**Radio-controlled electric chassis on two rubber tracks**

**Who needs it**
- Small builders of carriers and field robots, who buy a bare chassis from a dealer and put their own body on it.
- Today they adapt machinery undercarriages that are too heavy and too tall.

**What it must do**
- Carry 300 kg on the frame.
- Run on 48 V with 3 kW of drive power, at 2 km/h or more.
- Start, stop and hold on a 20° slope, fully loaded.
- Turn on the spot on concrete, fully loaded.
- Press on soft ground with no more than 20 kPa, fully loaded.

**Size and mass**
- At most 2.8 m long, 1.5 m wide and 0.5 m high, aerial aside.
- At least 70 mm clear of hard ground between the tracks.
- At most 550 kg, so that a car trailer takes it.

**Safety and surroundings**
- Stops and holds by itself when the radio signal or the supply is lost.
- A stop button that a person behind the machine can strike.
- Works in rain and mud.
- Battery space ventilated to EN 62485.

**Fits with**
- The dealers' present charger: 57.6 V, 8 A.

**Service**
- Dealers change tracks, wheels, motors and other wearing pieces with hand tools.
- Spares should be standard goods where possible.

**Making and cost**
- 100 a year, at a works cost of no more than €5,500.
- Made by a small steel fabrication and machine shop.
- This volume pays for no press dies or metal moulds.
- The shop's deburring tumbler takes pieces up to 300 mm long. Longer edges are dressed by hand or in a separate setup.

---

### What the ground does to it

I take an own mass of 450 kg, so the laden chassis is 750 kg, or 7.4 kN. On a kerb, one wheel may bear half of that, 3.7 kN. In a turn the same wheel also gets 2.6 kN sideways. On a 20° slope the weight pulls back with 7.4 × sin 20° = 2.5 kN.

Soft ground sets the track's length. Seven road wheel stations 245 mm apart put 1,470 mm of each 180 mm track on the ground. At the brief's limit of 850 kg laden, the pressure is 8,340 / (2 × 180 × 1,470) = 15.8 kPa. Six stations would give 18.9 kPa, which leaves little for an uneven load, and five 23.6, which fails. A stock track of 73 links at 72 mm pitch suits seven. The gauge is 1,120 mm, so contact length over gauge is 1.3, short enough to skid-steer.

### Rigid wheels under a plain beam

Sprung bogies would ride better, but at about 2 km/h they don't earn their cost. The wheels sit in pairs on fixed axles under a 50.8 × 69.85 mm tube, one on each side of it. Their rims run outside the track's guide teeth with 3 mm of play. Two more pairs on posts carry the upper run.

The axle's weakest section is the 25 mm journal at its shoulder, 32 mm from the wheel's middle. The moment there is 3,700 × 32 + 2,590 × 70 = 300 N·m, which gives 196 MPa in S355. Two laser-cut hangers lead each road wheel axle's load into the beam's sides.

There are 36 like wheels in a chassis, 3,600 a year. That pays for a sand-casting pattern, and the shape is drafted to leave the sand.

### Getting 440 N·m to a sprocket

Each side has its own 1.5 kW brushless motor, so steering needs only two speeds. Motors lying across the chassis would fill 660 of the 940 mm between the bearing plates and leave 140 mm a side for a reducer. A size 090 worm gearbox turns the drive through a right angle, and the motor lies lengthwise. It is a catalogue item and cheaper than a planetary drive. Its price is efficiency, about 70% running and 45% from rest.

- Rated: 16 N·m × 40 × 0.7 = 448 N·m, taken as 440.
- Peak: 29 × 40 × 0.7 = 812 N·m, taken as 800. From rest it is 520.
- Slope: 2.52 kN / 2 × 0.1604 m = 202 N·m a side, or about 260 with a tenth of the weight as rolling resistance.
- Speed: 1,500 / 40 = 37.5 rpm. At 1,008 mm a turn that is 2.3 km/h.

The worm lies 90 mm above the output. Below it, the 200 mm motor flange would reach under the ground. Above it, the flange clears the drive cross member by 2.9 mm, so a motor slides off forwards while its gearbox stays in place.

### Keeping the track's pull off the gearbox

At peak the track pulls with 5 kN, and its tension adds about 3 kN. A sprocket hung on the gearbox alone would bend the 35 mm shaft with 8 kN × 215 mm. That is about 410 MPa, around the yield of C45. A flanged bearing unit 59 mm from the sprocket cuts this to 76 MPa at a 40 mm section. Peak torque adds 64 MPa of shear there, and 95 in the 35 mm seat, whose keyway has still to be checked for fatigue.

Two plates, joined by a strut, carry gearbox and bearing unit and fork round the drive cross member. Welding pulls plates out of true, so the gearbox's seat is milled afterwards. The prongs are 38 mm long, which keeps the plates at 293 and 299 mm, inside the tumbler's limit.

The sprocket hub is cast in ductile iron and drawn onto a 1:10 cone. With 70 kN of draw and a friction of 0.12 it carries about 900 N·m, and a key backs it up. The toothed ring is a separate piece of 19 mm wear plate on eight M10 bolts, so a dealer changes only the ring.

### Tension by screw

The idler runs in a fork whose tube slides in the beam's open end, 40 mm each way. An M16 bolt pushes the fork out. A grease cylinder with a recoil spring would yield to a stone caught in the track, but it adds seals and cost. Reversing at peak torque loads the idler with 11 kN, which is 70 MPa in the bolt. The slide has 0.76 mm of play a side, for tube tolerance and paint.

The idler disc is cast in grey iron. The fork is cut from S355 plate and tube, located by tabs and welded.

### An open frame with the box in the middle

Sawn tube and laser-cut plate, welded in a jig, need no dies. With all 300 kg in the middle of the central cross member, the stress is 2,943 × 1,069 / 4 / 11,700 = 67 MPa. In the smaller front tube, with a section modulus of 7,450 mm³, it is 106 MPa. The front stays open for the builder's equipment.

A clamped body could slip off on a slope, so the front, middle and drive cross members each have two drilled plates welded on top, with holes for M10 bolts beside the tube. They lie outside the box and, at the rear, between the motors. In a sudden stop down 20°, tracks that grip with all the weight on them let 300 kg push forwards with 2.94 × cos 20° = 2.8 kN. With the load's centre 500 mm above the plates and the body bolted to two cross members 717 mm apart, that puts 1.9 kN more on the front pair. Together with the load's whole weight, a plate bears up to 2.35 kN. If one hole takes it all, the 6.35 mm plate sees about 150 MPa. So the builder is told to use at least two cross members, and to keep the load's centre no higher than that.

The battery box lies on three bearers. Only the centre one reaches the middle cross member, so a twisting frame doesn't wring the box. Its sheets are laser-cut, bent and welded.

### Lead-acid, and air for it

Four 12 V, 60 Ah lead-acid batteries weigh 70 kg. Lithium would save mass that the 550 kg limit doesn't ask for, and cost more. The present charger suits them.

EN 62485 asks for 24 cells × 60 Ah × 8 mA/Ah × 0.05 = 0.58 m³/h of air, and 28 times that in cm², which is 16 cm². Slots low in the rear wall and high in the right wall give 23 cm² each, under hoods. The lid closes on foam, and its screws enter blind bosses outside the seal.

### Stopping without power

Each motor has a 16 N·m spring brake. Through 40:1 it holds at least 640 N·m at the sprocket, against 202 on the slope. A watchdog drops brakes, contactor and both controllers when the radio link fails. The stop button sits in the rear flange of the plate that ties the gearboxes together. One of its contacts cuts the coils' feed and the other the link line.

A 150 A fuse sits on the battery pole, and a 70 A fuse feeds each controller. One corrugated conduit to each motor holds its phase, sensor and brake leads.

A dead chassis could be standing on someone's foot, and it can't be pushed, because from rest the worm doesn't yield to its wheel. So each brake has a hand lever, and the motor's tail has a socket for a long 6 mm hexagon key, which goes in through the cowl. The lever springs back, since a worm that is already moving could run on down a slope. One turn of the key moves the track 1,008 / 40 = 25 mm. With the other track held, it takes about as much as a turn on the spot, 445 / (40 × 0.45) = 25 N·m, or 150 N on a 170 mm arm. The isolator's key is taken out first. The hexagon key is to come with the transmitter and be carried with it, but isn't in the parts list yet. Levers, sockets and isolator are reached only from above, so the builder is told to leave an opening over them in which the key can swing, or a flap there that opens without tools.

### Building and repairing it

The frame is welded and painted first. Then come wheels, forks, gearboxes, shafts, sprockets and motors. The tracks go on with the forks drawn back, and the box comes last. Tracks, motors, gearboxes, bearings, batteries and switchgear are bought. Holes in the bearing plates let a driver reach the gearbox screws.

### Check against the brief

- **Payload 300 kg:** met in the frame, at most 106 MPa in a cross member. The wheel bearings have hardly any margin: on a kerb in a turn one carries 7.35 kN of its static 7.8, and the whole 7.8 if the chassis weighs 495 kg. At 550 kg it would be 8.3, so a stronger bearing, such as the 6305, and a hub to suit must be drawn before release.
- **48 V, 3 kW, 2 km/h:** met, 2.3 km/h.
- **20° slope:** met by calculation, 260 N·m, or 295 at 850 kg laden, against 520 from rest and 440 rated, which the motors give up to 1.4 km/h.
- **Turn on the spot on concrete:** to be tested. I estimate 420 to 445 N·m a side, right at the rated torque, so the controls halve the speed in turns. With an own mass of 495 kg it is 445 to 472, over the rated 440, and at 550 kg up to 504. How long motors and gearboxes bear that must be worked out; if too briefly, they need a larger size.
- **Ground pressure:** met only with the load somewhat ahead of the middle, 13.9 kPa on average at 750 kg. Missed with all of it on the front or rear cross member, where that end of the tracks passes 20 kPa. The drives weigh down the rear, so the load's centre must keep to a stretch ahead of the middle, to be worked out once the chassis is weighed; does the buyer accept such a limit?
- **Length:** met, 2,494 mm, and 2,534 with the idlers fully out.
- **Width:** met, 1,342 mm over the axle ends, which stand 21 mm outside each track.
- **Height:** met, 414 mm at the terminal boxes, or 433 with the transmitter laid on the lid.
- **Ground clearance:** met, 82 mm under the gearboxes.
- **Mass:** to be weighed. I allow 450 kg, but a first sum of the pieces comes to about 495.
- **Signal or supply loss, stop button:** provided, to be tested on the slope.
- **Rain and mud:** to be tested.
- **Ventilation:** met, 23 cm² against 16.
- **Charger:** met in voltage and current, 57.6 V and 8 A. A plug to suit the GX20 socket, to be fitted to the charger's lead, has still to be added to the pieces.
- **Hand-tool service:** met for tracks, wheels, sprocket rings and, with the isolator's key taken out, motors. Wheel bearings need a press, so spare wheels and idlers come with theirs fitted, at a higher price. A bent road wheel axle is welded in and must be cut out, but that is damage, not wear.
- **Standard spares:** met for tracks, motors, gearboxes, bearings and batteries. Wheels, idlers and sprockets are the shop's own.
- **100 a year, no dies or metal moulds:** met. The box's tray, lid, walls, battery tray and electrics panel, the tie plate and the 322 mm sprocket rings are too long for the tumbler, so their edges are dressed by hand or in a separate setup.
- **Works cost:** not costed; bought goods, material and shop hours are to be summed against the €5,500. Lead-acid batteries, worm gearboxes, fixed wheels and stock tube serve it.

Other trade-offs remain. At continuous rated load the pack lasts 60 Ah / 72 A = 50 minutes at best. A dead chassis can't be pushed, only wound along, 25 mm a turn. The tensioner has no recoil, so the load that a caught stone puts on idler, fork and bolt remains to be calculated.

design.py (build123d, millimetres) builds the pieces and their assembly, and ends with product, the parts list, where each made piece names the folder of its shop programs. Its other words: bodies: what moves as one, the first standing still; joins: how the copies of a body hold; joints: a tree, each at 0 in the pose drawn; stops: copies that meet at the end of a range; couples: gears, screws, belts and cables; followers: pushed along until they touch; cables: drawn only; order: each copy with the way it comes from, and how far; show: about six seconds of the product at work; carries: the load of its use; yearly: how many are made in a year; spec: the ratings, loads, sizes and flows of such a product; drives: what moves each axis; tools: tool points with their payload. Part 1 of 4:

FILE: design.py
"""Radio-controlled chassis on two rubber tracks, with two 48 V worm gear motors. The idlers are at -y, the front; +x is the left."""

import math

from build123d import *


# Stock
SHEET, LID_T, LIGHT_PLATE, PANEL_T, PLATE = 1.9, 2.66, 4.76, 6.35, 9.53
TUBE, TUBE_HIGH, WALL = 50.8, 69.85, 2.7
BEAM_WALL = 4  # telescoping tube: its seam is scarfed inside, and the plug welds where the fork slides are backed with copper
LEAD_IN = 1
EDGE_BREAK = 0.3  # on cut sheet that a hand meets and that is too long for the tumbler

# Track 180 x 72 x 73
PITCH, LINKS, TRACK_W, TEETH = 72, 73, 180, 14
GAUGE = 1120
SPAN = (LINKS - TEETH) * PITCH / 2
CORD_R = TEETH * PITCH / (2 * math.pi)
TREAD_R, CARCASS_R, PATH_R, CORE_R = 185, 169, 148, 140  # lug tops, lug roots, the rollers' path, crowns of the steel cores
CORE_D = 32
POCKET_W, POCKET_L, POCKET_H = 26, 42, 16
GUIDE_IN, GUIDE_OUT, GUIDE_H = 14, 42, 27
SIPE, SIPE_X = 1.5, (22.5, 36, 45, 54)  # the fine grooves in each lug
LUG_SINK, PATH_GIVE = 1.5, 0.5  # the rubber is drawn thinner round the ends, and gives under the wheels
AXLE_Z, IDLER_Y, SPROCKET_Y = TREAD_R, -SPAN / 2, SPAN / 2

# Road wheels and carrier rollers
WHEEL_D, RIM_W, RIM_T, RIM_MID = 140, 40, 7, 65  # RIM_MID: from the middle of the track
HUB_D, HUB_W, SPOKES, SPOKE_W, SPOKE_H, SPOKE_TOP = 66, 52, 3, 10, 20, 7
DRAFT, CAST_HOLE, CAST_FILLET = 2, 35, 2.5
BEARING_BORE, BEARING_D, BEARING_W, BEARING_RING = 25, 52, 15, 33.6  # 6205-2RS
SEAT_D, SEAT_LAND_D, JOURNAL_D = BEARING_D - 0.02, 40, BEARING_BORE - 0.02  # hub M7, a slip fit on the axle
SEAT_SPARE = 0.2  # the second bearing stops on the spacer, so that the nut doesn't load the balls
AXLE_D, COLLAR_D, AXLE_COLLAR, AXLE_END = 34.925, 31, 33, 111
AXLE_M, AXLE_PITCH, RUN_OUT = 20, 2.5, 4
SPACER_D, SPACER_BORE, SPACER_EDGE = 38.1, 25.4, 2.5  # the hub's land centres it, and its ends touch the inner rings only
WASHER_T = 3
ROLLER_JOURNAL = AXLE_COLLAR + HUB_W - 2.5  # ends inside the outer bearing, so that the nut clamps
HUB_IN = AXLE_COLLAR - RIM_MID  # the hub's faces, from the middle of the rim
HUB_OUT = HUB_IN + HUB_W
ROAD_WHEELS, WHEEL_STEP, FIRST_WHEEL = 7, 245, IDLER_Y + 350
ROAD_Z, CARRIER_Z = AXLE_Z - PATH_R + WHEEL_D / 2, AXLE_Z + PATH_R - WHEEL_D / 2
ROAD_Y = [FIRST_WHEEL + k * WHEEL_STEP for k in range(ROAD_WHEELS)]
CARRIER_Y = [FIRST_WHEEL + k * WHEEL_STEP for k in (1.5, 4.5)]
HANGER_W, HANGER_H, HANGER_R, HANGER_HOLE = 70, 55, 25, COLLAR_D + 0.3  # two plates lead each axle's load into the beam's sides
JIG_HOLES, JIG_HOLE_D = [(-20, 42), (20, 42)], 6.5  # from the axle: pins through hangers and beam place it, and plug welds then close the holes

# Frame
BEAM_FRONT, BEAM_REAR = -842, 889
BEAM_L, BEAM_LOW = BEAM_REAR - BEAM_FRONT, ROAD_Z + AXLE_D / 2
BEAM_Z, BEAM_TOP = BEAM_LOW + TUBE_HIGH / 2, BEAM_LOW + TUBE_HIGH
CROSS_L, VENT_D, DRAIN_END = GAUGE - TUBE, 5, 15
MID_CROSS_Y = FIRST_WHEEL + 2.5 * WHEEL_STEP
DRIVE_W, DRIVE_HIGH, DRIVE_WALL = 57.15, 47.625, 6.35  # the tube that takes the drives' torque; the motors' flanges slide off over it
BOX_CROSS_Y, DRIVE_CROSS_Y = CARRIER_Y[1], BEAM_REAR - DRIVE_W / 2
DRIVE_CROSS_Z = BEAM_LOW + DRIVE_HIGH / 2
LOW_CROSS_Z, DECK_Z = BEAM_LOW + TUBE / 2, BEAM_LOW + TUBE
POST_T, POST_GROOVE, POST_GROOVE_DEEP = 31.75, 19.05, 3.5  # the carrier's axle lies on the groove's two edges
POST_H = CARRIER_Z - math.sqrt(AXLE_D ** 2 - POST_GROOVE ** 2) / 2 - BEAM_TOP
# The box lies on three bearers and a yoke. Only the centre bearer reaches the middle cross member, so that the frame twists without wringing the box
BEARER_X, BEARER_T, BEARER_SHORT, YOKE_H, YOKE_Y = 240, 9.525, 20, 38.1, 45
BEARER_FRONT, BEARER_REAR = MID_CROSS_Y + TUBE / 2, BOX_CROSS_Y - TUBE / 2
MOUNT_W, MOUNT_L, MOUNT_HOLE, MOUNT_X, REAR_MOUNT_X = 60, 120, 45, 360, 120  # for the builder's body: between the box and the inner wheels' way off their axles, and at the rear between the motors

# Idler, fork and tensioner
DISC_T, IDLER_HUB_D, IDLER_HUB_W = 22, 72, 60
FORK_T, IDLER_GAP = 12.7, 10
ARM_IN = IDLER_HUB_W / 2 + IDLER_GAP
SLEEVE_D, SLEEVE_PROUD, SLEEVE_EDGE, COLLAR_SPIGOT = 31.75, 3, 0.5, 11  # the sleeve slides in its arm, and takes up what welding leaves of the fork's width
ARM_OUT, ARM_H, ARM_HOLE = ARM_IN + FORK_T, 80, SLEEVE_D + 0.45
ARM_TAB_H, ARM_TAB_L, TAB_PLAY = 40, 10, 0.25
IDLER_JOURNAL, IDLER_AXLE_END = 50, 80
TAKE_UP = 40  # each way
FORK_BACK = BEAM_FRONT - TAKE_UP
FORK_W, FORK_LOW, FORK_TOP, FORK_CORNER = 120, 112, 250, 6
ARM_L = FORK_BACK - FORK_T - IDLER_Y
SLIDE_W, SLIDE_H, SLIDE_WALL, SLIDE_L, SLIDE_NOSE = 41.275, 60.325, 4.76, 400, 20  # 0.76 a side clears both tubes' tolerance and paint; the nose is sawn askew as a lead-in
BOLT_M, BOLT_PITCH, BOLT_L, BOLT_Z = 16, 2, 200, 229
BRACKET_T, BRACKET_H, BRACKET_Y = 15.875, 57, BEAM_FRONT + 20
GUSSET, GUSSET_TIP, GUSSET_X = 52, 5, 13.5

# Sprocket and its shaft
TIP_R, GAP_R, TOOTH_W = 161, 26, 19.05
WEB_R, WEB_SUNK, RING_BOLTS, RING_PCD, RING_M, RING_PITCH = 117, 7, 8, 190, 10, 1.5
RING_BORE, RING_PLAY, RING_PILOT_H, HUB_FLANGE_R = 160, 0.1, 6, 109
SPROCKET_HUB_D, SPROCKET_IN, SPROCKET_OUT = 76, -25, 35
TAPER = 0.1  # drawn on with 70 kN (190 N m at the screw), the cone carries 900 N m by friction and the key only backs it up
CAP_D, CAP_T, CAP_HOLE, CAP_M, CAP_PITCH, CAP_SINK, CAP_SCREW_L = 50, 14, 17.5, 16, 2, 33.6, 45
SHAFT_D, SHAFT_SHORT, FIT = 40, 3, 0.02  # SHAFT_SHORT: its ends lie inside the hubs, so that the caps clamp
SHAFT_THREAD, SHAFT_DRILL = 34, 42
KEY_W, KEY_H, KEY_DEEP, KEYWAY, KEY_CORNER = 10, 8, 5, 3.3, 0.5  # DIN 6885 A
GEARBOX_KEY_L, SPROCKET_KEY_L, KEY_END, SPROCKET_KEY_R = 125, 50, 3, 14  # SPROCKET_KEY_R: the keyway's floor in the cone

# Worm gearbox, size 090, 40:1
DRIVE_X, RATIO, WORM_Z = 275, 40, 90
CASE_X, CASE_SIDE, CASE_Y, CASE_LOW, CASE_TOP = 65, 59, 103, -103, 135
FOOT_X, FOOT_Y, FOOT_PAD, FOOT_M, FOOT_DEEP = 50, 70, 26, 10, 18
COVER_D, COVER_PLUG, COVER_INSIDE, COVER_FACE, SPIGOT_D, SPIGOT_END = 160, 154, 38, 67, 110, 70
COVER_PCD, COVER_M, COVER_DEEP, COVER_BOSS, COVER_RELIEF = 130, 10, 20, 19, 4
HOLLOW_D, HOLLOW_BORE, HOLLOW_END = 60, 35, 70
TAPER_D, TAPER_IN, TAPER_OUT = 95, 26, 49  # 32012
OUT_SEAL_D, OUT_SEAL_W, OUT_SEAL_X, SEAL_LIP = 85, 8, 54, 1.3
WORM_D, WORM_NOSE, WORM_RIM_W, WORM_HUB_D = 36, 45, 34, 112  # module 3.6, one start
NOSE_BEARING, TAIL_BEARING = (45, 75, 20, 20, 15.5), (30, 62, 17.25, 16, 14)  # 32009 and 30206, face to face: bore, outside, width in all, of the inner and of the outer ring
RACE_ANGLE, RACE_RIM, RACE_RIB, CAGE_ROOM = 14, 2.5, 4, 2
CIRCLIP_D, CIRCLIP_W, CIRCLIP_T, CIRCLIP_GAP, CIRCLIP_SLOT = 65, 5.5, 2, 8, 2.15  # DIN 472 62 x 2 takes the worm's rearward thrust
NOSE_Y, TAIL_Y, IN_SEAL_D, IN_SEAL_W, IN_SEAL_Y = -101, 76, 60, 10, -123
TAIL_BACK = TAIL_Y + TAIL_BEARING[2]
CIRCLIP_BACK = TAIL_BACK + CIRCLIP_T
INPUT_Y, INPUT_T, INPUT_BOSS = -129.5, 12, 17
BREATHER_Y = -72
GUARD_END_D, GUARD_END, GUARD_T = 72, 112, 2
SPROCKET_AT = GAUGE / 2 - DRIVE_X + HOLLOW_END  # this and the shaft's steps are measured from the gearbox's inner end
SHAFT_STEPS = [SHAFT_SHORT, 2 * HOLLOW_END, SPROCKET_AT + SPROCKET_IN + FIT / TAPER, SPROCKET_AT + SPROCKET_OUT - SHAFT_SHORT]
KEYS = [(end - KEY_END - long / 2, long, floor) for end, long, floor in ((SHAFT_STEPS[1], GEARBOX_KEY_L, HOLLOW_BORE / 2 - KEY_DEEP), (SHAFT_STEPS[3], SPROCKET_KEY_L, SPROCKET_KEY_R))]  # middle, length, floor

# Drive plates and tie plate
PLATE_R, BEARING_PLATE_HALF, PLATE_FRONT, PLATE_ARM, PLATE_CORNER = 82, 88, BEAM_REAR - SPROCKET_Y, 12, 12
PRONG, JAW_PLAY = 38, 0.6  # both plates fork round the drive cross member
GEAR_PLATE_X, BEARING_PLATE_X = DRIVE_X + COVER_FACE, 470
GEAR_SEAT_D, FACING, TOOLING_HOLE, TOOLING_HOLES = 156, 0.5, 10, [(66, 66), (66, -66), (-66, -66)]  # seat and bore are milled once the plates are welded to their strut
GEAR_PLATE_T = PLATE - FACING
JAW_TAB_W, JAW_TAB_L, JAW_TAB_HOLE, JAW_TAB_X = 8, 5, 12.7, GEAR_PLATE_X - FACING + PLATE / 2  # places the plates along the cross member
PILOT_D, SHAFT_HOLE, ACCESS_D, M10_CLEAR = SPIGOT_D + 0.05, 56, 26, 11
UNIT_BOLT_HOLE, UNIT_WASHER_T = 18, 2.5  # the bearing unit floats by 3 each way, and is tightened last, where the shaft holds it
STRUT_L, STRUT_Y = BEARING_PLATE_X - GEAR_PLATE_X - GEAR_PLATE_T, BEAM_REAR + 62
TIE_W, TIE_FRONT, TIE_REAR, TIE_CORNER = 490, -28, 52, 4  # from the bolts
TIE_FLANGE_W, TIE_DROP, TIE_BEND_R, TIE_SLOT = 440, 140, 6, 17
TIE_BACK = TIE_REAR + 2 + TIE_BEND_R + LIGHT_PLATE

# Brushless brake motor, IEC 90 B5
FLANGE_D, FLANGE_T, FLANGE_PCD, FLANGE_SPIGOT, FLANGE_M = 200, 11, 165, 130, 10
MOTOR_SHAFT_D, MOTOR_SHAFT_L = 24, 50
NECK_D, NECK_END, BARREL_D, BARREL_END = 137, -40, 146, -205
FIN_D, FINS, FIN_STEP, FIN_T, FOOT_BOSS_AT, FOOT_BOSS_Z = 168, 8, 11.5, 3, 54, (-75, -160)
EYE_Z, EYE_FOOT, EYE_D, EYE_WIRE = -95, 86, 28, 8
STATOR_D, STATOR_BORE, STATOR_FRONT, STATOR_REAR, SLOTS, END_TURN = 130, 82, -48, -158, 12, 18  # 16 N m at 14 kPa in the air gap
ROTOR_D, MAGNET_D, POLES, TAIL_D = 72, 81, 8, 20
MOTOR_BEARINGS, SHIELD_END = (-26, -207), -217
BRAKE_D, BRAKE_L, BRAKE_PCD, BRAKE_DISC, BRAKE_PLATE, BRAKE_GAP, BRAKE_HUB = 128, 48.4, 112, 9, 7, 0.2, 34  # 16 N m
FAN_D, FAN_FRONT, FAN_REAR = 140, -273, -298
TAIL_END, WIND_FLATS, WIND_DEEP = -324, 6, 12  # a hexagon key goes in through the middle of the cowl's grille, to wind a dead motor
RELEASE_W, RELEASE_T, RELEASE_TOP, RELEASE_Z = 12, 6, 125, SHIELD_END - BRAKE_L + 2  # the brake's hand lever
COWL_D, COWL_END_D, COWL_T, COWL_FRONT, COWL_END = 172, 126, 1.2, -202, -330
COWL_STEP, COWL_STEP_Z = 2, -245  # the mouth is widened to go over the fins
TERMINAL_Z, TERMINAL_FOOT, TERMINAL_W, TERMINAL_H, TERMINAL_WALL, TERMINAL_LID = -165, 87, 92, 42, 3, 10
TERMINAL_ENTRY, TERMINAL_STEP, TERMINAL_FACE = 22, 15, -14
RATING_PLATE = (48, 64, 0.5)

# Box
BOX_W, BOX_FRONT, BOX_REAR, LID_TOP = 606, -70, 518, 393
BOX_L, BOX_Y, LIP, BEND_R = BOX_REAR - BOX_FRONT, (BOX_FRONT + BOX_REAR) / 2, 30, 2
GASKET_T, GASKET_GAP, GASKET_W = 6, 4, 9  # foam, squeezed by a third
BOX_H = LID_TOP - LID_T - GASKET_GAP - DECK_Z
FLOOR_Z = DECK_Z + SHEET
LID_OVER, LID_CORNER, LID_SCREW_STEP = 12, 3, 276
LID_W, LID_L = BOX_W + 2 * LID_OVER, BOX_L + 2 * LID_OVER
LID_SCREWS = [(s * (BOX_W / 2 - 14), k * LID_SCREW_STEP) for s in (1, -1) for k in (-1, 0, 1)]
BOSS_D, BOSS_SHANK, BOSS_HOLE, BOSS_L, BOSS_M, BOSS_THREAD, BOSS_DRILL = 12.7, 10, 10.3, 19, 6, 11, 14
RIB_T, RIB_H, RIB_L, RIB_STEP = 6.35, 19.05, BOX_W - 2 * LIP - 6, BOX_L / 2 - LIP - 8  # keep the lid flat on its gasket
WALL_W, WALL_H = BOX_W - 2 * SHEET, BOX_H - SHEET
WALL_LIP_W = BOX_W - 2 * LIP - 1
PORT_Z, ISOLATOR_X, CONDUIT_X = 340, 255, 100
CHARGE_X, AERIAL_Z, GLAND_Z = 175, 362, 280
ISOLATOR_HOLE, FITTING_HOLE, CHARGE_HOLE, AERIAL_HOLE, GLAND_HOLE = 22.3, 32.4, 20.3, 6.7, 12.3
PORTS = [(ISOLATOR_X, ISOLATOR_HOLE), (CONDUIT_X, FITTING_HOLE), (-CONDUIT_X, FITTING_HOLE), (CHARGE_X, CHARGE_HOLE)]
REAR_HOLES = [(x, PORT_Z, d) for x, d in PORTS] + [(0, AERIAL_Z, AERIAL_HOLE), (0, GLAND_Z, GLAND_HOLE)]
# Air enters low in the rear wall, and leaves under the lid in the right wall, beside the batteries: 23 cm2 each, where EN 62485 asks 16
VENT_SLOTS, VENT_STEP, VENT_W, VENT_H, INLET_Z, OUTLET_Z = 20, 12, 5, 24, 208, 363
HOOD_W, HOOD_H, HOOD_OUT, HOOD_TOP = 260, 40, 18, 16  # HOOD_TOP: above the slots' middle
CONDUIT_D, CONDUIT_ROOT, CONDUIT_BORE, CONDUIT_RIB = 28.5, 25.5, 24, 7
FITTING_M, FITTING_L, FITTING_THREAD, FITTING_SOCKET, FITTING_BARB = 32, 26, 10, 14, 0.6
TRANSMITTER, TRANSMITTER_AT = (165, 72, 40), (-195, 365)

# In the box
BATTERY, BATTERY_RIM, POLE_X, POLE_Y, POLE_D, POLE_H = (224, 150, 170), 1.5, 85, 45, 18, 20
GRIP_POCKET, GRIP_BAR = (110, 70, 30), (20, 10)  # each battery's handle
PACK_Y, PACK_PLAY, PACK_LIP, PACK_NOTCH = 91, 2.5, 20, 6
LINER_T, LINER_H = 4, 15  # foam tape on the tray's lips takes up the batteries' tolerance
PACK_X_HALF, PACK_Y_HALF = (size - BATTERY_RIM + PACK_PLAY + SHEET for size in BATTERY[:2])  # outside of the tray's lips
BATTERY_Y = [PACK_Y - BATTERY[1] / 2, PACK_Y + BATTERY[1] / 2]
BATTERY_TOP = FLOOR_Z + SHEET + BATTERY[2]
BAR_W, BAR_H, BAR_L, ROD_L, ROD_WASHER_T, M8_CLEAR, M6_CLEAR = 25.4, 19.05, 2 * BEARER_X + 36, 220, 2, 9, 7
PAD_W, PAD_T, PAD_L = 15, 3, 2 * BATTERY[0] - 20
POLE_FUSE_D, POLE_FUSE_L, POLE_LUG_Z = 28, 48, 14
PACK_LEAD, STOP_LEAD = 10, 6
CLIP_W, CLIP_RIM, CLIP_FOOT_T, CLIP_REACH = 12, 2.3, 1.8, 8  # CLIP_REACH: from the lead to the stud
WELD_STUD_M, WELD_STUD_L, WELD_STUD_FLANGE, WELD_STUD_H = 5, 12, 6.5, 1
PLUS_RUN, MINUS_RUN = 245, 280  # heights at which the pack's leads run along the left wall
WALL_CLIPS = [(130, PLUS_RUN, -1), (300, PLUS_RUN, -1), (195, MINUS_RUN, 1)]  # y, z, and whether the foot points up
PANEL_W, PANEL_FRONT, PANEL_REAR, PANEL_BOLT_Y = 530, 256, 486, [275, 345]
BEARER_THREADS = [(y, 8, 1.25) for y in BATTERY_Y] + [(y, 6, 1) for y in PANEL_BOLT_Y]
PANEL_TOP = FLOOR_Z + PANEL_T
FOOT_T = 4  # of everything that is screwed to the panel
CONTROLLER, CONTROLLER_AT, CONTROLLER_HOLES = (105, 150, 50), [(165, 375), (-165, 375)], [(x, y) for x in (-40, 40) for y in (-83, 83)]
CONTROLLER_STUDS = {"plus": (25, -58), "minus": (-25, -58), "U": (-30, 58), "V": (0, 58), "W": (30, 58)}
CONTROLLER_PLUGS = {"hall": (0, 22), "signal": (0, -14)}
STUD_D, STUD_H = 16, 12
FUSE_AT, FUSE_HOLES, FUSE_STUD, FUSE_H = [(55, 274), (-55, 274)], [(-46, 0), (46, 0)], 26, 20
CHARGE_FUSE_AT, CHARGE_FUSE_HOLES, CHARGE_FUSE_STUD = (248, 420), [(0, -28), (0, 28)], 14
POST_AT, POST_HOLES, POST_STUD = (165, 270), [(-42, 0), (42, 0)], 24
CONTACTOR_AT, CONTACTOR_HOLES, CONTACTOR_D, CONTACTOR_H, CONTACTOR_STUD, COIL_PLUG = (48, 335), [(-36, 0), (36, 0)], 56, 62, 14, (-19, 7)
RECEIVER_AT, RECEIVER_HOLES, RECEIVER, RECEIVER_PLUG = (-56, 335), [(-34, 0), (34, 0)], (54, 34, 18), 14
PANEL_SCREWS = [(x + u, y + v) for (x, y), holes in [*[(at, CONTROLLER_HOLES) for at in CONTROLLER_AT], *[(at, FUSE_HOLES) for at in FUSE_AT], (CHARGE_FUSE_AT, CHARGE_FUSE_HOLES), (POST_AT, POST_HOLES), (CONTACTOR_AT, CONTACTOR_HOLES), (RECEIVER_AT, RECEIVER_HOLES)] for u, v in holes]
BOARD_L, BOARD_W, BOARD_T, BOARD_CORNER, BOARD_AT = 150, 100, 1.6, 3, (0, 430)
STANDOFF_H, STANDOFF_FLATS, STANDOFF_THREAD = 10, 5.5, 6
BOARD_HOLES, BOARD_HOLE_D = [(x, y) for x in (-69, 69) for y in (-44, 44)], 3.2
BOARD_TOP = PANEL_TOP + STANDOFF_H + BOARD_T
SUPPLY_PORT, SUPPLY_POLES = (52, -40), 3  # JST VH with its middle pole unused, so that the pack's lead goes into no other socket
POWER_PORTS = {"contactor": (34, -40), "left brake": (52, 40), "right brake": (30, 40)}  # JST VH, 2 poles
STOP_PORT, STOP_POLES = (0, 40), 4  # JST VH
SIGNAL_PORTS = {"receiver": (-50, -40), "left controller": (-28, 40), "right controller": (-50, 40)}  # JST XH, 5 poles
POWER_PLUG, SUPPLY_PLUG, STOP_PLUG, SIGNAL_PLUG, POWER_PITCH, POWER_PIN_HOLE = (8, 8.5, 16), (12, 8.5, 16), (16, 8.5, 16), (15, 6, 10), 3.96, 1.7

# Fasteners: across flats, head or nut height
HEXAGON = {5: (8, 3.5, 4.7), 8: (13, 5.3, 6.8), 10: (16, 6.4, 8.4), 14: (21, 8.8, 12.8), 16: (24, 10, 14.8), 20: (30, 12.5, 18)}
LOCK_NUT = {5: (4.7, 6.2), 8: (6.8, 9.2), 14: (12.8, 17), 20: (16, 20)}  # height of the hexagon, and with the nylon ring
FLANGE_BOLT = {6: (10, 6.6, 14.2, 1.1), 10: (15, 9.2, 22.3, 1.5)}

# Flanged bearing unit UCF208
UCF_A, UCF_W, UCF_E, UCF_HOLE, UCF_G, UCF_HUB, UCF_I = 130, 100, 102, 16, 16, 36, 21
UCF_SEAT, UCF_B, UCF_SHORT, UCF_BO, UCF_RIM, UCF_GRUB, UCF_KEY, UCF_END = 80, 49.2, 19, 21, 51.8, 8, 4, 8

# Emergency stop button, 22 mm, in the tie plate's flange, where a palm or a boot strikes it from behind
STOP_D, STOP_COLLAR, STOP_COLLAR_H, STOP_HEAD, STOP_HEAD_H, STOP_RISE, STOP_TRAVEL = 22, 29.5, 11, 40, 19, 39, 5
STOP_NECK, STOP_NUT, STOP_NUT_H, STOP_DEEP, STOP_BLOCK_W, STOP_BLOCK_L = 13, 29, 6, 47, 10, 38
STOP_HOLE, STOP_DROP = 22.3, 50  # STOP_DROP: below the plate's top
STOP_BOX_W, STOP_BOX_T, STOP_BOX_DEEP, STOP_BOX_FLOOR, STOP_LUG_T, STOP_LUGS = 68, 2, 64, 5, 4, [(45, 0), (-45, 0)]
STOP_AT = (0, SPROCKET_Y + FOOT_Y + TIE_BACK, AXLE_Z + CASE_TOP + LIGHT_PLATE - STOP_DROP)
GLAND_M, GLAND_THREAD = 12, 8

# Other fittings in the box's rear wall
AERIAL_OUT, WHIP_D, WHIP_L = 24, 2, LID_TOP - AERIAL_Z + 170  # a quarter wave at 433 MHz stands clear above the lid
ISOLATOR_DEEP, ISOLATOR_STUD, CHARGE_PIN, CHARGE_DEEP, AERIAL_DEEP = 40, 14, 5.5, 15.4, 10

CUT = Mode.SUBTRACT


def drum(d, z0, z1, mode=Mode.ADD, at=((0, 0),)):
    """Cylinders along z, from z0 to z1."""
    with Locations(*[(x, y, (z0 + z1) / 2) for x, y in at]):
        Cylinder(d / 2, abs(z1 - z0), mode=mode)


def block(x0, x1, y0, y1, z0, z1, mode=Mode.ADD):
    with Locations(((x0 + x1) / 2, (y0 + y1) / 2, (z0 + z1) / 2)):
        Box(abs(x1 - x0), abs(y1 - y0), abs(z1 - z0), mode=mode)


def outline(points, plane=Plane.XY):
    return plane * Face(Wire.make_polygon(points))


def turned(points, mode=Mode.ADD):
    """A half section of (radius, z) points, revolved about z."""
    revolve(outline(points, Plane.XZ), Axis.Z, mode=mode)


def hexagon(flats, z0, z1):
    """A hexagon with its corners turned off at both ends."""
    r, corner = flats / 2, flats / math.sqrt(3)
    drop = (corner - r) * 0.8
    with BuildPart(mode=Mode.PRIVATE) as part:
        with BuildSketch(Plane.XY.offset(z0)):
            RegularPolygon(r, 6, major_radius=False)
        extrude(amount=z1 - z0)
        turned([(0, z0), (r - 0.05, z0), (corner + 0.05, z0 + drop), (corner + 0.05, z1 - drop), (r - 0.05, z1), (0, z1)], Mode.INTERSECT)
    add(part.part)


def socket(flats, z0, z1):
    with BuildSketch(Plane.XY.offset(z0), mode=Mode.PRIVATE) as recess:
        RegularPolygon(flats / 2, 6, major_radius=False)
    extrude(recess.sketch, z1 - z0, mode=CUT)


def shank(d, length):
    turned([(0, 0), (d / 2, 0), (d / 2, 0.6 - length), (d / 2 - 0.6, -length), (0, -length)])


def on_circle(d, count, start=0):
    return [(d / 2 * math.cos(a), d / 2 * math.sin(a)) for a in (math.radians(start + 360 * k / count) for k in range(count))]


def facing(point, way, x_way=None):
    """The place of a piece whose z axis points along way."""
    return Plane(point, x_dir=x_way or ((0, 1, 0) if way[0] else (1, 0, 0)), z_dir=way).location


# Frame


def tube(wide, high, length, wall=WALL):
    with BuildPart() as part:
        with BuildSketch():
            RectangleRounded(wide, high, 2 * wall)
            RectangleRounded(wide - 2 * wall, high - 2 * wall, wall, mode=CUT)
        extrude(amount=length / 2, both=True)
    return part.part


def vented(wide, high, length, wall=WALL, at=0):
    with BuildPart() as part:
        add(tube(wide, high, length, wall))
        with Locations(facing((0, -high / 2, at), (0, 1, 0))):
            drum(VENT_D, 0, 2 * wall, CUT)  # vent and drain
    return part.part


def beam_jig_holes():
    """As (y, z) of the beam, whose z points to the front."""
    return [(ROAD_Z + v - BEAM_Z, BEAM_FRONT + BEAM_L / 2 - y - u) for y in ROAD_Y for u, v in JIG_HOLES]


def make_side_beam():
    with BuildPart() as part:
        add(vented(TUBE, TUBE_HIGH, BEAM_L, BEAM_WALL, DRAIN_END - BEAM_L / 2))
        with Locations(facing((0, 0, 0), (1, 0, 0))):
            drum(JIG_HOLE_D, -TUBE, TUBE, CUT, beam_jig_holes())
    return part.part


def make_cross_tube():
    return vented(TUBE, TUBE, CROSS_L)


def make_middle_cross_member():
    return vented(TUBE, TUBE_HIGH, CROSS_L)


def make_drive_cross_member():
    with BuildPart() as part:
        add(vented(DRIVE_W, DRIVE_HIGH, CROSS_L, DRIVE_WALL))
        with Locations(facing((0, 0, 0), (1, 0, 0))):
            drum(JAW_TAB_HOLE, 0, DRIVE_W, CUT, [(0, JAW_TAB_X), (0, -JAW_TAB_X)])
    return part.part


def make_drive_strut():
    return vented(DRIVE_W, DRIVE_HIGH, STRUT_L, DRIVE_WALL)


def make_beam_cap():
    with BuildPart() as part:
        with BuildSketch():
            RectangleRounded(TUBE - BEAM_WALL, TUBE_HIGH - BEAM_WALL, 1.5 * BEAM_WALL)
        extrude(amount=LID_T)
    return part.part


def make_centre_bearer():
    with BuildPart() as part:
        block(-TUBE / 2, TUBE / 2, BEARER_FRONT, BEARER_REAR, -BEARER_T, 0)
    return part.part


def make_bearer_yoke():
    with BuildPart() as part:
        block(-BEARER_X - TUBE / 2, BEARER_X + TUBE / 2, -BEARER_T / 2, BEARER_T / 2, -YOKE_H, 0)
    return part.part


def make_mounting_plate():
    """Lies across a cross member, with a hole for the builder's bolt on each side of it."""
    with BuildPart() as part:
        with BuildSketch():
            RectangleRounded(MOUNT_W, MOUNT_L, 6)
        extrude(amount=PANEL_T)
        drum(M10_CLEAR, 0, PANEL_T, CUT, [(0, MOUNT_HOLE), (0, -MOUNT_HOLE)])
    return part.part


def make_box_bearer():
    with BuildPart() as part:
        block(-TUBE / 2, TUBE / 2, BEARER_FRONT + BEARER_SHORT, BEARER_REAR, -BEARER_T, 0)
        for y, size, _ in BEARER_THREADS:  # tapped after welding, to suit the box's floor
            drum(size, -BEARER_T, 0, CUT, [(0, y)])
    return part.part


def make_carrier_post():
    with BuildPart() as part:
        with BuildSketch():
            Rectangle(TUBE, POST_T)
        extrude(amount=POST_H)
        block(-TUBE, TUBE, -POST_GROOVE / 2, POST_GROOVE / 2, POST_H - POST_GROOVE_DEEP, POST_H, CUT)
    return part.part


def make_axle_hanger():
    half, beam = HANGER_W / 2, BEAM_LOW - ROAD_Z
    with BuildPart() as part:
        with BuildSketch() as blank:
            Polygon((-HANGER_R, -HANGER_R), (HANGER_R, -HANGER_R), (HANGER_R, 0), (half, beam), (half, HANGER_H), (-half, HANGER_H), (-half, beam), (-HANGER_R, 0), align=None)
            fillet(blank.vertices().group_by(Axis.Y)[0], HANGER_R - 5)
            fillet(blank.vertices().group_by(Axis.Y)[-1], 6)
        extrude(amount=LIGHT_PLATE)
        drum(HANGER_HOLE, 0, LIGHT_PLATE, CUT)
        drum(JIG_HOLE_D, 0, LIGHT_PLATE, CUT, JIG_HOLES)
    return part.part


def axle_end(shoulder, end):
    """Journal's end and M20 thread of an axle, as (radius, z); the washer covers the thread's run-out."""
    return [(JOURNAL_D / 2, shoulder - LEAD_IN), (JOURNAL_D / 2 - LEAD_IN / 2, shoulder), (AXLE_M / 2, shoulder), (AXLE_M / 2, end - 2), (AXLE_M / 2 - 2, end), (0, end)]


def axle_collar():
    """From the body, which is as long as the beam is wide, through the hanger to the bearing's shoulder, as (radius, z)."""
    r = COLLAR_D / 2
    return [(AXLE_D / 2, TUBE / 2), (r, TUBE / 2), (r, AXLE_COLLAR - LEAD_IN), (r - LEAD_IN / 4, AXLE_COLLAR), (JOURNAL_D / 2, AXLE_COLLAR)]


def make_roller_axle():
    with BuildPart() as part:
        turned([(0, 0), (AXLE_D / 2, 0), *axle_collar(), *axle_end(ROLLER_JOURNAL, AXLE_END)])
        mirror(about=Plane.XY)
    return part.part


def make_tension_bracket():
    with BuildPart() as part:
        block(-TUBE / 2, TUBE / 2, 0, BRACKET_H, 0, BRACKET_T)
        drum(BOLT_M, 0, BRACKET_T, CUT, [(0, BOLT_Z - BEAM_TOP)])  # M16
    return part.part


def make_tension_gusset():
    with BuildPart() as part:
        extrude(outline([(0, 0), (GUSSET, 0), (GUSSET, GUSSET_TIP), (GUSSET_TIP, GUSSET), (0, GUSSET)]), LIGHT_PLATE)
    return part.part


def jaw():
    """The mouth by which a drive plate goes over the drive cross member."""
    return Pos(PLATE_FRONT - DRIVE_W, DRIVE_CROSS_Z - AXLE_Z) * RectangleRounded(2 * DRIVE_W, DRIVE_HIGH + JAW_PLAY, 2 * DRIVE_WALL, mode=Mode.PRIVATE)


def gearbox_plate_outline():
    tip = PLATE_FRONT - PRONG
    with BuildSketch(mode=Mode.PRIVATE) as blank:
        Circle(PLATE_R)
        Polygon((tip, -PLATE_R), (PLATE_R, -PLATE_R), (PLATE_R, PLATE_R), (0, PLATE_R), (0, PLATE_ARM), (tip, PLATE_ARM), align=None)
        fillet(blank.vertices().filter_by(lambda v: v.X > 1 and abs(v.Y) > 1 or abs(v.Y - PLATE_ARM) < 0.01 and v.X > tip + 1), PLATE_CORNER)
        add(jaw(), mode=CUT)
        with Locations((PLATE_FRONT, DRIVE_CROSS_Z - AXLE_Z)):
            Rectangle(2 * JAW_TAB_L, JAW_TAB_W)
        with Locations(*TOOLING_HOLES):
            Circle(TOOLING_HOLE / 2, mode=CUT)
    return blank.sketch


def make_left_gearbox_plate():
    """The gearbox lies on z = 0."""
    r = PILOT_D / 2
    with BuildPart() as part:
        extrude(Pos(0, 0, -FACING) * gearbox_plate_outline(), PLATE)
        drum(GEAR_SEAT_D, -FACING, 0, CUT)
        turned([(0, 0), (r + LEAD_IN, 0), (r, LEAD_IN), (r, GEAR_PLATE_T), (0, GEAR_PLATE_T)], CUT)  # the gearbox's spigot, 110 h8
        drum(M10_CLEAR, 0, GEAR_PLATE_T, CUT, on_circle(COVER_PCD, 4))
    return part.part


def make_right_gearbox_plate():
    left = make_left_gearbox_plate()
    with BuildPart() as part:
        mirror(left, about=Plane.XY)
    return part.part


def make_bearing_plate():
    half, tip = BEARING_PLATE_HALF, PLATE_FRONT - PRONG
    with BuildPart() as part:
        with BuildSketch() as blank:
            Polygon((tip, -half), (half, -half), (half, half), (-half, half), (PLATE_FRONT, 2 * PLATE_ARM), (tip, PLATE_ARM), align=None)
            fillet(blank.vertices().filter_by(lambda v: v.X > tip + 1), PLATE_CORNER)
            add(jaw(), mode=CUT)
        extrude(amount=PLATE)
        drum(SHAFT_HOLE, 0, PLATE, CUT)
        drum(UNIT_BOLT_HOLE, 0, PLATE, CUT, on_circle(UCF_E * math.sqrt(2), 4, 45))  # UCF208
        drum(ACCESS_D, 0, PLATE, CUT, on_circle(COVER_PCD, 4))  # a driver reaches the gearbox's screws through these
    return part.part


def bent_strip(points, thickness, radius, plane, width):
    """Sheet bent along a line of points, which are those of its outer face; the metal lies to the left of it."""
    with BuildPart(mode=Mode.PRIVATE) as part:
        with BuildSketch(plane):
            with BuildLine():
                FilletPolyline(*points, radius=radius + thickness)
                offset(amount=thickness, side=Side.LEFT)
            make_face()
        extrude(amount=width / 2, both=True)
    add(part.part)


def break_edges(part, thickness):
    """Chamfers both rims of a sheet's cut outline."""
    across = lambda edge: abs(edge.length - thickness) < 0.01
    cut_faces = part.faces().filter_by(lambda face: any(map(across, face.edges())))
    chamfer(cut_faces.edges().filter_by(across, reverse=True), EDGE_BREAK)


def tie_slots():
    """They take up what welding leaves between the two gearboxes."""
    with BuildSketch(mode=Mode.PRIVATE) as slots:
        with GridLocations(2 * (DRIVE_X - FOOT_X), 0, 2, 1):
            SlotOverall(TIE_SLOT, M10_CLEAR)
    return slots.sketch


def make_tie_plate():
    with BuildPart() as part:
        with BuildSketch():
            with Locations((0, (TIE_FRONT + TIE_REAR) / 2)):
                RectangleRounded(TIE_W, TIE_REAR - TIE_FRONT, TIE_CORNER)
        extrude(amount=LIGHT_PLATE)
        bent_strip([(TIE_BACK, LIGHT_PLATE - TIE_DROP), (TIE_BACK, LIGHT_PLATE), (0, LIGHT_PLATE)], LIGHT_PLATE, TIE_BEND_R, Plane.YZ, TIE_FLANGE_W)
        break_edges(part, LIGHT_PLATE)
        extrude(tie_slots(), LIGHT_PLATE, mode=CUT)
        with Locations(facing((0, TIE_BACK, LIGHT_PLATE - STOP_DROP), (0, 1, 0))):
            drum(STOP_HOLE, -LIGHT_PLATE, 0, CUT)
    return part.part


# Running gear


def make_track():
    """Cords and cores lie inside the rubber."""
    half = [(TRACK_W / 2 - 12, PATH_R - PATH_GIVE), (TRACK_W / 2 - 10, PATH_R + 4), (TRACK_W / 2, PATH_R + 8), (TRACK_W / 2, CARCASS_R - 6), (TRACK_W / 3, CARCASS_R)]
    section = [*half, *[(-x, r) for x, r in reversed(half)]]

    def frustum(low, high):
        loft([outline([(x0, y0), (x1, y0 + skew), (x1, y1 + skew), (x0, y1)], Plane.XY.offset(z)) for x0, x1, y0, y1, skew, z in (low, high)], ruled=True)

    def link(number, side=1, sink=0):
        """The place of a link on the loop: z outward, from the wheels' centre line."""
        s, arc = number * PITCH % (LINKS * PITCH), math.pi * CORD_R
        turn, s = (0, s) if s < SPAN + arc else (180, s - SPAN - arc)
        return Rot(turn, 0, 0) * Pos(0, SPAN / 2 - min(s, SPAN), 0) * Rot(math.degrees(max(s - SPAN, 0) / CORD_R), 0, 0) * Pos(0, 0, -sink * (s > SPAN)) * Rot(0, 0, 90 - 90 * side)

    with BuildPart() as lug:
        frustum((14, TRACK_W / 2 - 1, -22, 22, 4, CARCASS_R - 7), (24, 64, -8, 8, 4, TREAD_R))
        frustum((6, 42, -33, 20, 0, CARCASS_R - 7), (16, 29, -20, 6, 0, TREAD_R))
        with Locations(*[(x, 0, TREAD_R) for x in SIPE_X]):
            Box(SIPE, PITCH, 2 * SIPE, mode=CUT)
    with BuildPart() as guide:
        frustum((GUIDE_IN, GUIDE_OUT, -12, 12, 0, PATH_R + 2), (GUIDE_IN + 2, GUIDE_IN + 14, -7, 7, 0, PATH_R - GUIDE_H))
    with BuildPart() as core:
        with Locations(facing((0, 0, CORE_R + CORE_D / 2), (1, 0, 0))):
            drum(CORE_D, -GUIDE_IN - 4, GUIDE_IN + 4)
        block(-GUIDE_OUT, GUIDE_OUT, -CORE_D, CORE_D, CORE_R - 1, PATH_R + 1, Mode.INTERSECT)
    with BuildPart() as pocket:
        block(-POCKET_W / 2, POCKET_W / 2, -POCKET_L / 2, POCKET_L / 2, PATH_R - 4, PATH_R + POCKET_H)
    with BuildPart() as part:
        for turn in (0, 180):
            face = Rot(turn, 0, 0) * Pos(0, SPAN / 2, 0) * outline(section, Plane.XZ)
            extrude(face, SPAN, dir=Rot(turn, 0, 0).y_axis.direction * -1)
            revolve(face, Axis(Rot(turn, 0, 0).y_axis.direction * SPAN / 2, (-1, 0, 0)), 180)
        add([link(k) * pocket.part for k in range(LINKS)], mode=CUT)
        add([link(k + 0.5) * core.part for k in range(LINKS)])
        add([link(k + 0.5, side) * guide.part for k in range(LINKS) for side in (1, -1)] + [link(k + side / 4, side, LUG_SINK) * lug.part for k in range(LINKS) for side in (1, -1)])
    return part.part


def lean(depth):
    return depth * math.tan(math.radians(DRAFT))


def bearing_bore(z0, z1):
    """Two bearing seats, each with a lead-in, and the land between them, as (radius, z)."""
    r, land, floor = SEAT_D / 2, SEAT_LAND_D / 2, z1 - BEARING_W - SEAT_SPARE
    return [(r + LEAD_IN / 2, z1), (r, z1 - LEAD_IN), (r, floor), (land, floor), (land, z0 + BEARING_W), (r, z0 + BEARING_W), (r, z0 + LEAD_IN), (r + LEAD_IN / 2, z0)]


def cast_hole(z0, z1):
    """The hole that the sand leaves in a hub, narrowest at the parting, as (radius, z)."""
    return [(CAST_HOLE / 2 + lean(abs(z)), z) for z in (z1, 0, z0)]


def road_wheel_casting(stock=0):
    """Rim, spokes and hub, drafted both ways from the middle of the rim; stock is left on what is turned."""
    rim, inside, half, hub = WHEEL_D / 2 + stock, WHEEL_D / 2 - RIM_T, RIM_W / 2 + stock, HUB_D / 2
    crown = [(rim + lean(half), 0)] if stock else []
    with BuildPart() as part:
        turned([(inside, 0), (inside + lean(half), -half), (rim, -half), *crown, (rim, half), (inside + lean(half), half)])
        turned([(hub - lean(stock - HUB_IN), HUB_IN - stock), (hub, 0), (hub - lean(HUB_OUT + stock), HUB_OUT + stock), *cast_hole(HUB_IN - stock, HUB_OUT + stock)])
        top, bottom, thin = SPOKE_TOP, SPOKE_TOP - SPOKE_H, SPOKE_W / 2
        section = outline([(thin, 0), (thin - lean(top), top), (lean(top) - thin, top), (-thin, 0), (-thin - lean(bottom), bottom), (thin + lean(bottom), bottom)], Plane.YZ.offset(hub - 4))
        spoke = extrude(section, inside - hub + 7, mode=Mode.PRIVATE)
        add([Rot(0, 0, 360 * k / SPOKES) * spoke for k in range(SPOKES)])
        fillet(part.edges(Select.NEW), CAST_FILLET)
    return part.part


def make_road_wheel():
    with BuildPart() as part:
        add(road_wheel_casting())
        chamfer(part.edges().filter_by(GeomType.CIRCLE).filter_by(lambda e: abs(e.radius - WHEEL_D / 2) < 0.01), LEAD_IN)
        turned([(0, HUB_OUT), *bearing_bore(HUB_IN, HUB_OUT), (0, HUB_IN)], CUT)
    return part.part


def idler_casting(stock=0):
    """With a solid hub, which is drilled."""
    rim, half, hub, end = CORE_R + stock, DISC_T / 2, IDLER_HUB_D / 2, IDLER_HUB_W / 2 + stock
    with BuildPart() as part:
        turned([(rim + lean(half) * bool(stock), 0), (rim, half), (hub, half), (hub - lean(end - half), end), (0, end), (0, 0)])
        fillet(part.edges().filter_by(GeomType.CIRCLE).filter_by(lambda e: abs(e.radius - hub) < 0.01), 5)
        mirror(about=Plane.XY)
    return part.part


def make_idler():
    with BuildPart() as part:
        add(idler_casting())
        chamfer(part.edges().filter_by(GeomType.CIRCLE).filter_by(lambda e: abs(e.radius - CORE_R) < 0.01), LEAD_IN)
        turned([(0, IDLER_HUB_W / 2), *bearing_bore(-IDLER_HUB_W / 2, IDLER_HUB_W / 2), (0, -IDLER_HUB_W / 2)], CUT)
    return part.part


def make_idler_axle():
    with BuildPart() as part:
        turned([(0, 0), (JOURNAL_D / 2, 0), *axle_end(IDLER_JOURNAL, IDLER_AXLE_END)])
        mirror(about=Plane.XY)
    return part.part


def bush(outside, lead_in=LEAD_IN):
    """A piece of tube, by its outside as (radius, z) from z = 0 up, with a lead-in at each end of the bore."""
    r, length = SPACER_BORE / 2, outside[-1][1]
    with BuildPart() as part:
        turned([*outside, (r + lead_in, length), (r, length - lead_in), (r, lead_in), (r + lead_in, 0)])
    return part.part


def chamfered(d, length, edge):
    return [(d / 2 - edge, 0), (d / 2, edge), (d / 2, length - edge), (d / 2 - edge, length)]


def spacer_profile(hub):
    return chamfered(SPACER_D, hub - 2 * BEARING_W, SPACER_EDGE)


def sleeve_profile():
    return chamfered(SLEEVE_D, IDLER_GAP + FORK_T + SLEEVE_PROUD, SLEEVE_EDGE)


def collar_profile():
    r, end = SLEEVE_D / 2, IDLER_GAP + COLLAR_SPIGOT
    return [*chamfered(SPACER_D, IDLER_GAP, SPACER_EDGE)[:2], (SPACER_D / 2, IDLER_GAP), (r, IDLER_GAP), (r, end - SLEEVE_EDGE), (r - SLEEVE_EDGE, end)]


def make_wheel_spacer():
    return bush(spacer_profile(HUB_W))


def make_idler_spacer():
    return bush(spacer_profile(IDLER_HUB_W))


def make_idler_collar():
    """Sits by its spigot in the outer arm, and places the idler."""
    return bush(collar_profile())


def make_idler_sleeve():
    """Goes through the inner arm once the idler is in the fork."""
    return bush(sleeve_profile(), SLEEVE_EDGE)


def make_fork_slide():
    with BuildPart() as part:
        add(tube(SLIDE_W, SLIDE_H, SLIDE_L + 2 * SLIDE_H, SLIDE_WALL))
        split(bisect_by=Plane.XY.offset(SLIDE_L / 2), keep=Keep.BOTTOM)
        split(bisect_by=Plane(Pos(0, 0, -SLIDE_L / 2) * Rot(SLIDE_NOSE, 0, 0)))
    return part.part


def make_fork_plate():
    with BuildPart() as part:
        with BuildSketch():
            RectangleRounded(FORK_W, FORK_TOP - FORK_LOW, FORK_CORNER)
            with Locations((0, AXLE_Z - (FORK_LOW + FORK_TOP) / 2)), GridLocations(FORK_W, 0, 2, 1):  # notches for the arms' tabs
                Rectangle(FORK_W - 2 * ARM_IN, ARM_TAB_H + TAB_PLAY, mode=CUT)
        extrude(amount=FORK_T)
    return part.part


def make_fork_arm():
    with BuildPart() as part:
        with BuildSketch():
            Circle(ARM_H / 2)
            Rectangle(ARM_L, ARM_H, align=(Align.MIN, Align.CENTER))
            Rectangle(ARM_L + ARM_TAB_L, ARM_TAB_H, align=(Align.MIN, Align.CENTER))
            Circle(ARM_HOLE / 2, mode=CUT)
        extrude(amount=FORK_T / 2, both=True)
    return part.part


GAPS, RING_HOLES = on_circle(2 * (CORE_R + GAP_R), TEETH, 90 + 180 / TEETH), on_circle(RING_PCD, RING_BOLTS, 180 / RING_BOLTS)
RING_SEAT, WEB_FACE = -TOOTH_W / 2, TOOTH_W / 2 - WEB_SUNK
HUB_PARTING, HUB_KEYWAY = (SPROCKET_IN + RING_SEAT) / 2, SPROCKET_KEY_R + KEY_DEEP + KEYWAY


def ring_bore():
    """The sunk web and the bore that goes on the hub's pilot, as (radius, z)."""
    r = RING_BORE / 2
    return [(WEB_R, TOOTH_W / 2), (WEB_R - WEB_SUNK, WEB_FACE), (r, WEB_FACE), (r, RING_SEAT + LEAD_IN), (r + LEAD_IN, RING_SEAT)]


def make_sprocket():
    """The toothed ring, which is changed by itself when it is worn."""
    with BuildPart() as part:
        turned([*ring_bore(), (TIP_R, RING_SEAT), (TIP_R, TOOTH_W / 2)])
        drum(2 * GAP_R, -TOOTH_W, TOOTH_W, CUT, GAPS)
        drum(M10_CLEAR, RING_SEAT, WEB_FACE, CUT, RING_HOLES)
    return part.part


def cone(z):
    """A point of the cone between hub and shaft, as (radius, z) of the sprocket."""
    return (SHAFT_D - TAPER * (z - SPROCKET_IN)) / 2, z


def hub_bore():
    return [(SHAFT_D / 2 + LEAD_IN, SPROCKET_IN), cone(SPROCKET_IN + LEAD_IN), cone(SPROCKET_OUT)]


def hub_pilot():
    r, top = (RING_BORE - RING_PLAY) / 2, RING_SEAT + RING_PILOT_H
    return [(r - LEAD_IN, top), (r, top - LEAD_IN), (r, RING_SEAT)]

def hub_casting(stock=0):
    """Flange, pilot and boss, solid and parted in the middle of the flange; stock is left on what is turned."""
    rim, boss, top, back, seat = HUB_FLANGE_R + stock, SPROCKET_HUB_D / 2, RING_SEAT + RING_PILOT_H, SPROCKET_IN - stock, RING_SEAT + stock
    upper = [(rim + lean(HUB_PARTING - back), HUB_PARTING), (rim, seat), (RING_BORE / 2 + stock + lean(top - seat), seat), (RING_BORE / 2 + stock, top)] if stock else [(rim, seat), *hub_pilot()[::-1]]
    with BuildPart() as part:
        turned([(0, back), (rim, back), *upper, (boss, top), (boss - lean(SPROCKET_OUT + stock - top), SPROCKET_OUT + stock), (0, SPROCKET_OUT + stock)])
        fillet(part.edges().filter_by(GeomType.CIRCLE).filter_by(lambda e: abs(e.radius - boss) < 0.01), 6)
        if stock:
            fillet(part.edges().filter_by(GeomType.CIRCLE).filter_by(lambda e: abs(e.radius - upper[2][0]) < 0.01), CAST_FILLET)
    return part.part


def make_sprocket_hub():
    with BuildPart() as part:
        add(hub_casting())
        chamfer(part.edges().group_by(Axis.Z)[-1], LEAD_IN)
        turned([(0, SPROCKET_IN), *hub_bore(), (0, SPROCKET_OUT)], CUT)
        with BuildSketch(Plane.XY.offset(SPROCKET_IN)):
            RectangleRounded(HUB_KEYWAY, KEY_W, KEY_CORNER, align=(Align.MIN, Align.CENTER))
        extrude(amount=SPROCKET_OUT - SPROCKET_IN, mode=CUT)
        drum(RING_M, SPROCKET_IN, RING_SEAT, CUT, RING_HOLES)  # M10
    return part.part


def shaft_profile():
    """Gearbox seat, bearing seat and the sprocket's cone, with a lead-in at each end, as (radius, z)."""
    a, b = ((d - FIT) / 2 for d in (HOLLOW_BORE, SHAFT_D))
    z0, z1, z2, z3 = SHAFT_STEPS
    c = cone(z3 - LEAD_IN - SPROCKET_AT)[0]
    return [(a - LEAD_IN, z0), (a, z0 + LEAD_IN), (a, z1), (b, z1), (b, z2), (c, z3 - LEAD_IN), (c - LEAD_IN, z3)]


def make_drive_shaft():
    z0, z1 = SHAFT_STEPS[0], SHAFT_STEPS[-1]
    with BuildPart() as part:
        turned([(0, z0), *shaft_profile(), (0, z1)])
        for z, way in ((z0, 1), (z1, -1)):  # M16 for the caps
            core = (CAP_M - CAP_PITCH) / 2
            turned([(0, z), (CAP_M / 2, z), (CAP_M / 2, z + way * SHAFT_THREAD), (core, z + way * SHAFT_THREAD), (core, z + way * SHAFT_DRILL), (0, z + way * (SHAFT_DRILL + 0.6 * core))], CUT)
        for z, long, floor in KEYS:
            with BuildSketch(Plane((floor, 0, z), x_dir=(0, 0, 1), z_dir=(1, 0, 0))):
                SlotOverall(long, KEY_W)
            extrude(amount=KEY_H, mode=CUT)
    return part.part


def make_shaft_cap():
    r, hole, sink = CAP_D / 2, CAP_HOLE / 2, CAP_SINK / 2
    with BuildPart() as part:
        turned([(hole, 0), (r, 0), (r, CAP_T - LEAD_IN), (r - LEAD_IN, CAP_T), (sink, CAP_T), (hole, CAP_T - sink + hole)])
    return part.part


# Box


def floor_holes():
    return {d: [(s * BEARER_X, y - BOX_Y) for s in (1, -1) for y in rows] for d, rows in ((M8_CLEAR, BATTERY_Y), (M6_CLEAR, PANEL_BOLT_Y))}


def vent_slots():
    with BuildSketch(mode=Mode.PRIVATE) as slots:
        with GridLocations(VENT_STEP, 0, VENT_SLOTS, 1):
            SlotOverall(VENT_H, VENT_W, rotation=90)
    return slots.sketch


def make_box_tray():
    x = BOX_W / 2
    with BuildPart() as part:
        bent_strip([(LIP - x, BOX_H), (-x, BOX_H), (-x, 0), (x, 0), (x, BOX_H), (x - LIP, BOX_H)], SHEET, BEND_R, Plane.XZ, BOX_L)
        break_edges(part, SHEET)  # dressed by hand with the end walls' welds, which run along these edges
        for d, places in floor_holes().items():
            drum(d, 0, SHEET, CUT, places)
        drum(BOSS_HOLE, BOX_H - SHEET, BOX_H, CUT, LID_SCREWS)
        extrude(facing((-x, PACK_Y - BOX_Y, OUTLET_Z - DECK_Z), (1, 0, 0)) * vent_slots(), SHEET, mode=CUT)
    return part.part


def wall_face(rear):
    with BuildSketch(mode=Mode.PRIVATE) as face:
        RectangleRounded(WALL_W, WALL_H - SHEET, BEND_R, align=(Align.CENTER, Align.MIN))
        with Locations((0, WALL_H - SHEET)):  # relieved beside the lip; the corner's weld closes this
            Rectangle(WALL_LIP_W + 2 * SHEET, 4 * BEND_R + 2 * SHEET, mode=CUT)
        if rear:
            for x, z, d in REAR_HOLES:
                with Locations((x, z - FLOOR_Z)):
                    Circle(d / 2, mode=CUT)
            add(Pos(0, INLET_Z - FLOOR_Z) * vent_slots(), mode=CUT)
    return face.sketch


def box_wall(rear):
    """Stands inside the tray's end, with its outer face on z = 0 and its lip along +z."""
    with BuildPart() as part:
        extrude(wall_face(rear), SHEET)
        bent_strip([(WALL_H - LIP / 2, 0), (WALL_H, 0), (WALL_H, LIP)], SHEET, BEND_R, Plane.YZ, WALL_LIP_W)
    return part.part


def make_front_wall():
    return box_wall(rear=False)


def make_rear_wall():
    return box_wall(rear=True)


def make_vent_hood():
    """Keeps rain out of a row of slots; its skirt lies on z = 0, and its roof points to the wall along +z."""
    with BuildPart() as part:
        bent_strip([(-HOOD_H, 0), (0, 0), (0, HOOD_OUT)], SHEET, BEND_R, Plane.YZ, HOOD_W)
    return part.part


def make_lid():
    with BuildPart() as part:
        with BuildSketch():
            RectangleRounded(LID_W, LID_L, LID_CORNER)
        extrude(amount=LID_T)
        break_edges(part, LID_T)
        drum(M6_CLEAR, 0, LID_T, CUT, LID_SCREWS)
    return part.part


def make_lid_rib():
    with BuildPart() as part:
        block(-RIB_L / 2, RIB_L / 2, -RIB_T / 2, RIB_T / 2, -RIB_H, 0)
    return part.part


def boss_profile():
    """From the head's top, on which the lid is screwed down, to the closed end, as (radius, z)."""
    r, end = BOSS_SHANK / 2, GASKET_GAP - BOSS_L
    return [(BOSS_D / 2, GASKET_GAP), (BOSS_D / 2, 0), (r, 0), (r, end + LEAD_IN), (r - LEAD_IN, end)]


def make_lid_boss():
    """Blind, and outside the gasket, so that no water follows the screw into the box."""
    r, core, top = BOSS_M / 2, (BOSS_M - 1) / 2, GASKET_GAP
    with BuildPart() as part:
        turned([(0, top), *boss_profile(), (0, top - BOSS_L)])
        turned([(0, top), (r, top), (r, top - BOSS_THREAD), (core, top - BOSS_THREAD), (core, top - BOSS_DRILL), (0, top - BOSS_DRILL - 0.6 * core)], CUT)  # M6
    return part.part


def make_lid_gasket():
    with BuildPart() as part:
        with BuildSketch():
            RectangleRounded(BOX_W - 2 * (LIP - GASKET_W), BOX_L - 2 * (LIP - GASKET_W), LID_CORNER)
            RectangleRounded(BOX_W - 2 * LIP, BOX_L - 2 * LIP, LID_CORNER, mode=CUT)
        extrude(amount=GASKET_T)
    return part.part


def make_battery_tray():
    x, y = PACK_X_HALF, PACK_Y_HALF
    with BuildPart() as part:
        bent_strip([(-x, PACK_LIP), (-x, 0), (x, 0), (x, PACK_LIP)], SHEET, BEND_R, Plane.XZ, 2 * (y - PACK_NOTCH))
        bent_strip([(-y, PACK_LIP), (-y, 0), (y, 0), (y, PACK_LIP)], SHEET, BEND_R, Plane.YZ, 2 * (x - PACK_NOTCH))
    return part.part


def make_battery_bar():
    """Lies along z, with its rods along y."""
    with BuildPart() as part:
        add(tube(BAR_W, BAR_H, BAR_L))
        with Locations(facing((0, 0, 0), (0, 1, 0))):
            drum(M8_CLEAR, -BAR_H, BAR_H, CUT, [(0, BEARER_X), (0, -BEARER_X)])
    return part.part


PANEL_BOLTS = [(s * BEARER_X, y) for s in (1, -1) for y in PANEL_BOLT_Y]
STANDOFFS = [(BOARD_AT[0] + x, BOARD_AT[1] + y) for x, y in BOARD_HOLES]


def make_electrics_panel():
    with BuildPart() as part:
        with BuildSketch():
            with Locations((0, (PANEL_FRONT + PANEL_REAR) / 2)):
                RectangleRounded(PANEL_W, PANEL_REAR - PANEL_FRONT, 8)
        extrude(amount=PANEL_T)
        drum(M6_CLEAR, 0, PANEL_T, CUT, PANEL_BOLTS)
        drum(4, 0, PANEL_T, CUT, PANEL_SCREWS)  # M4
        drum(3, 0, PANEL_T, CUT, STANDOFFS)  # M3
    return part.part
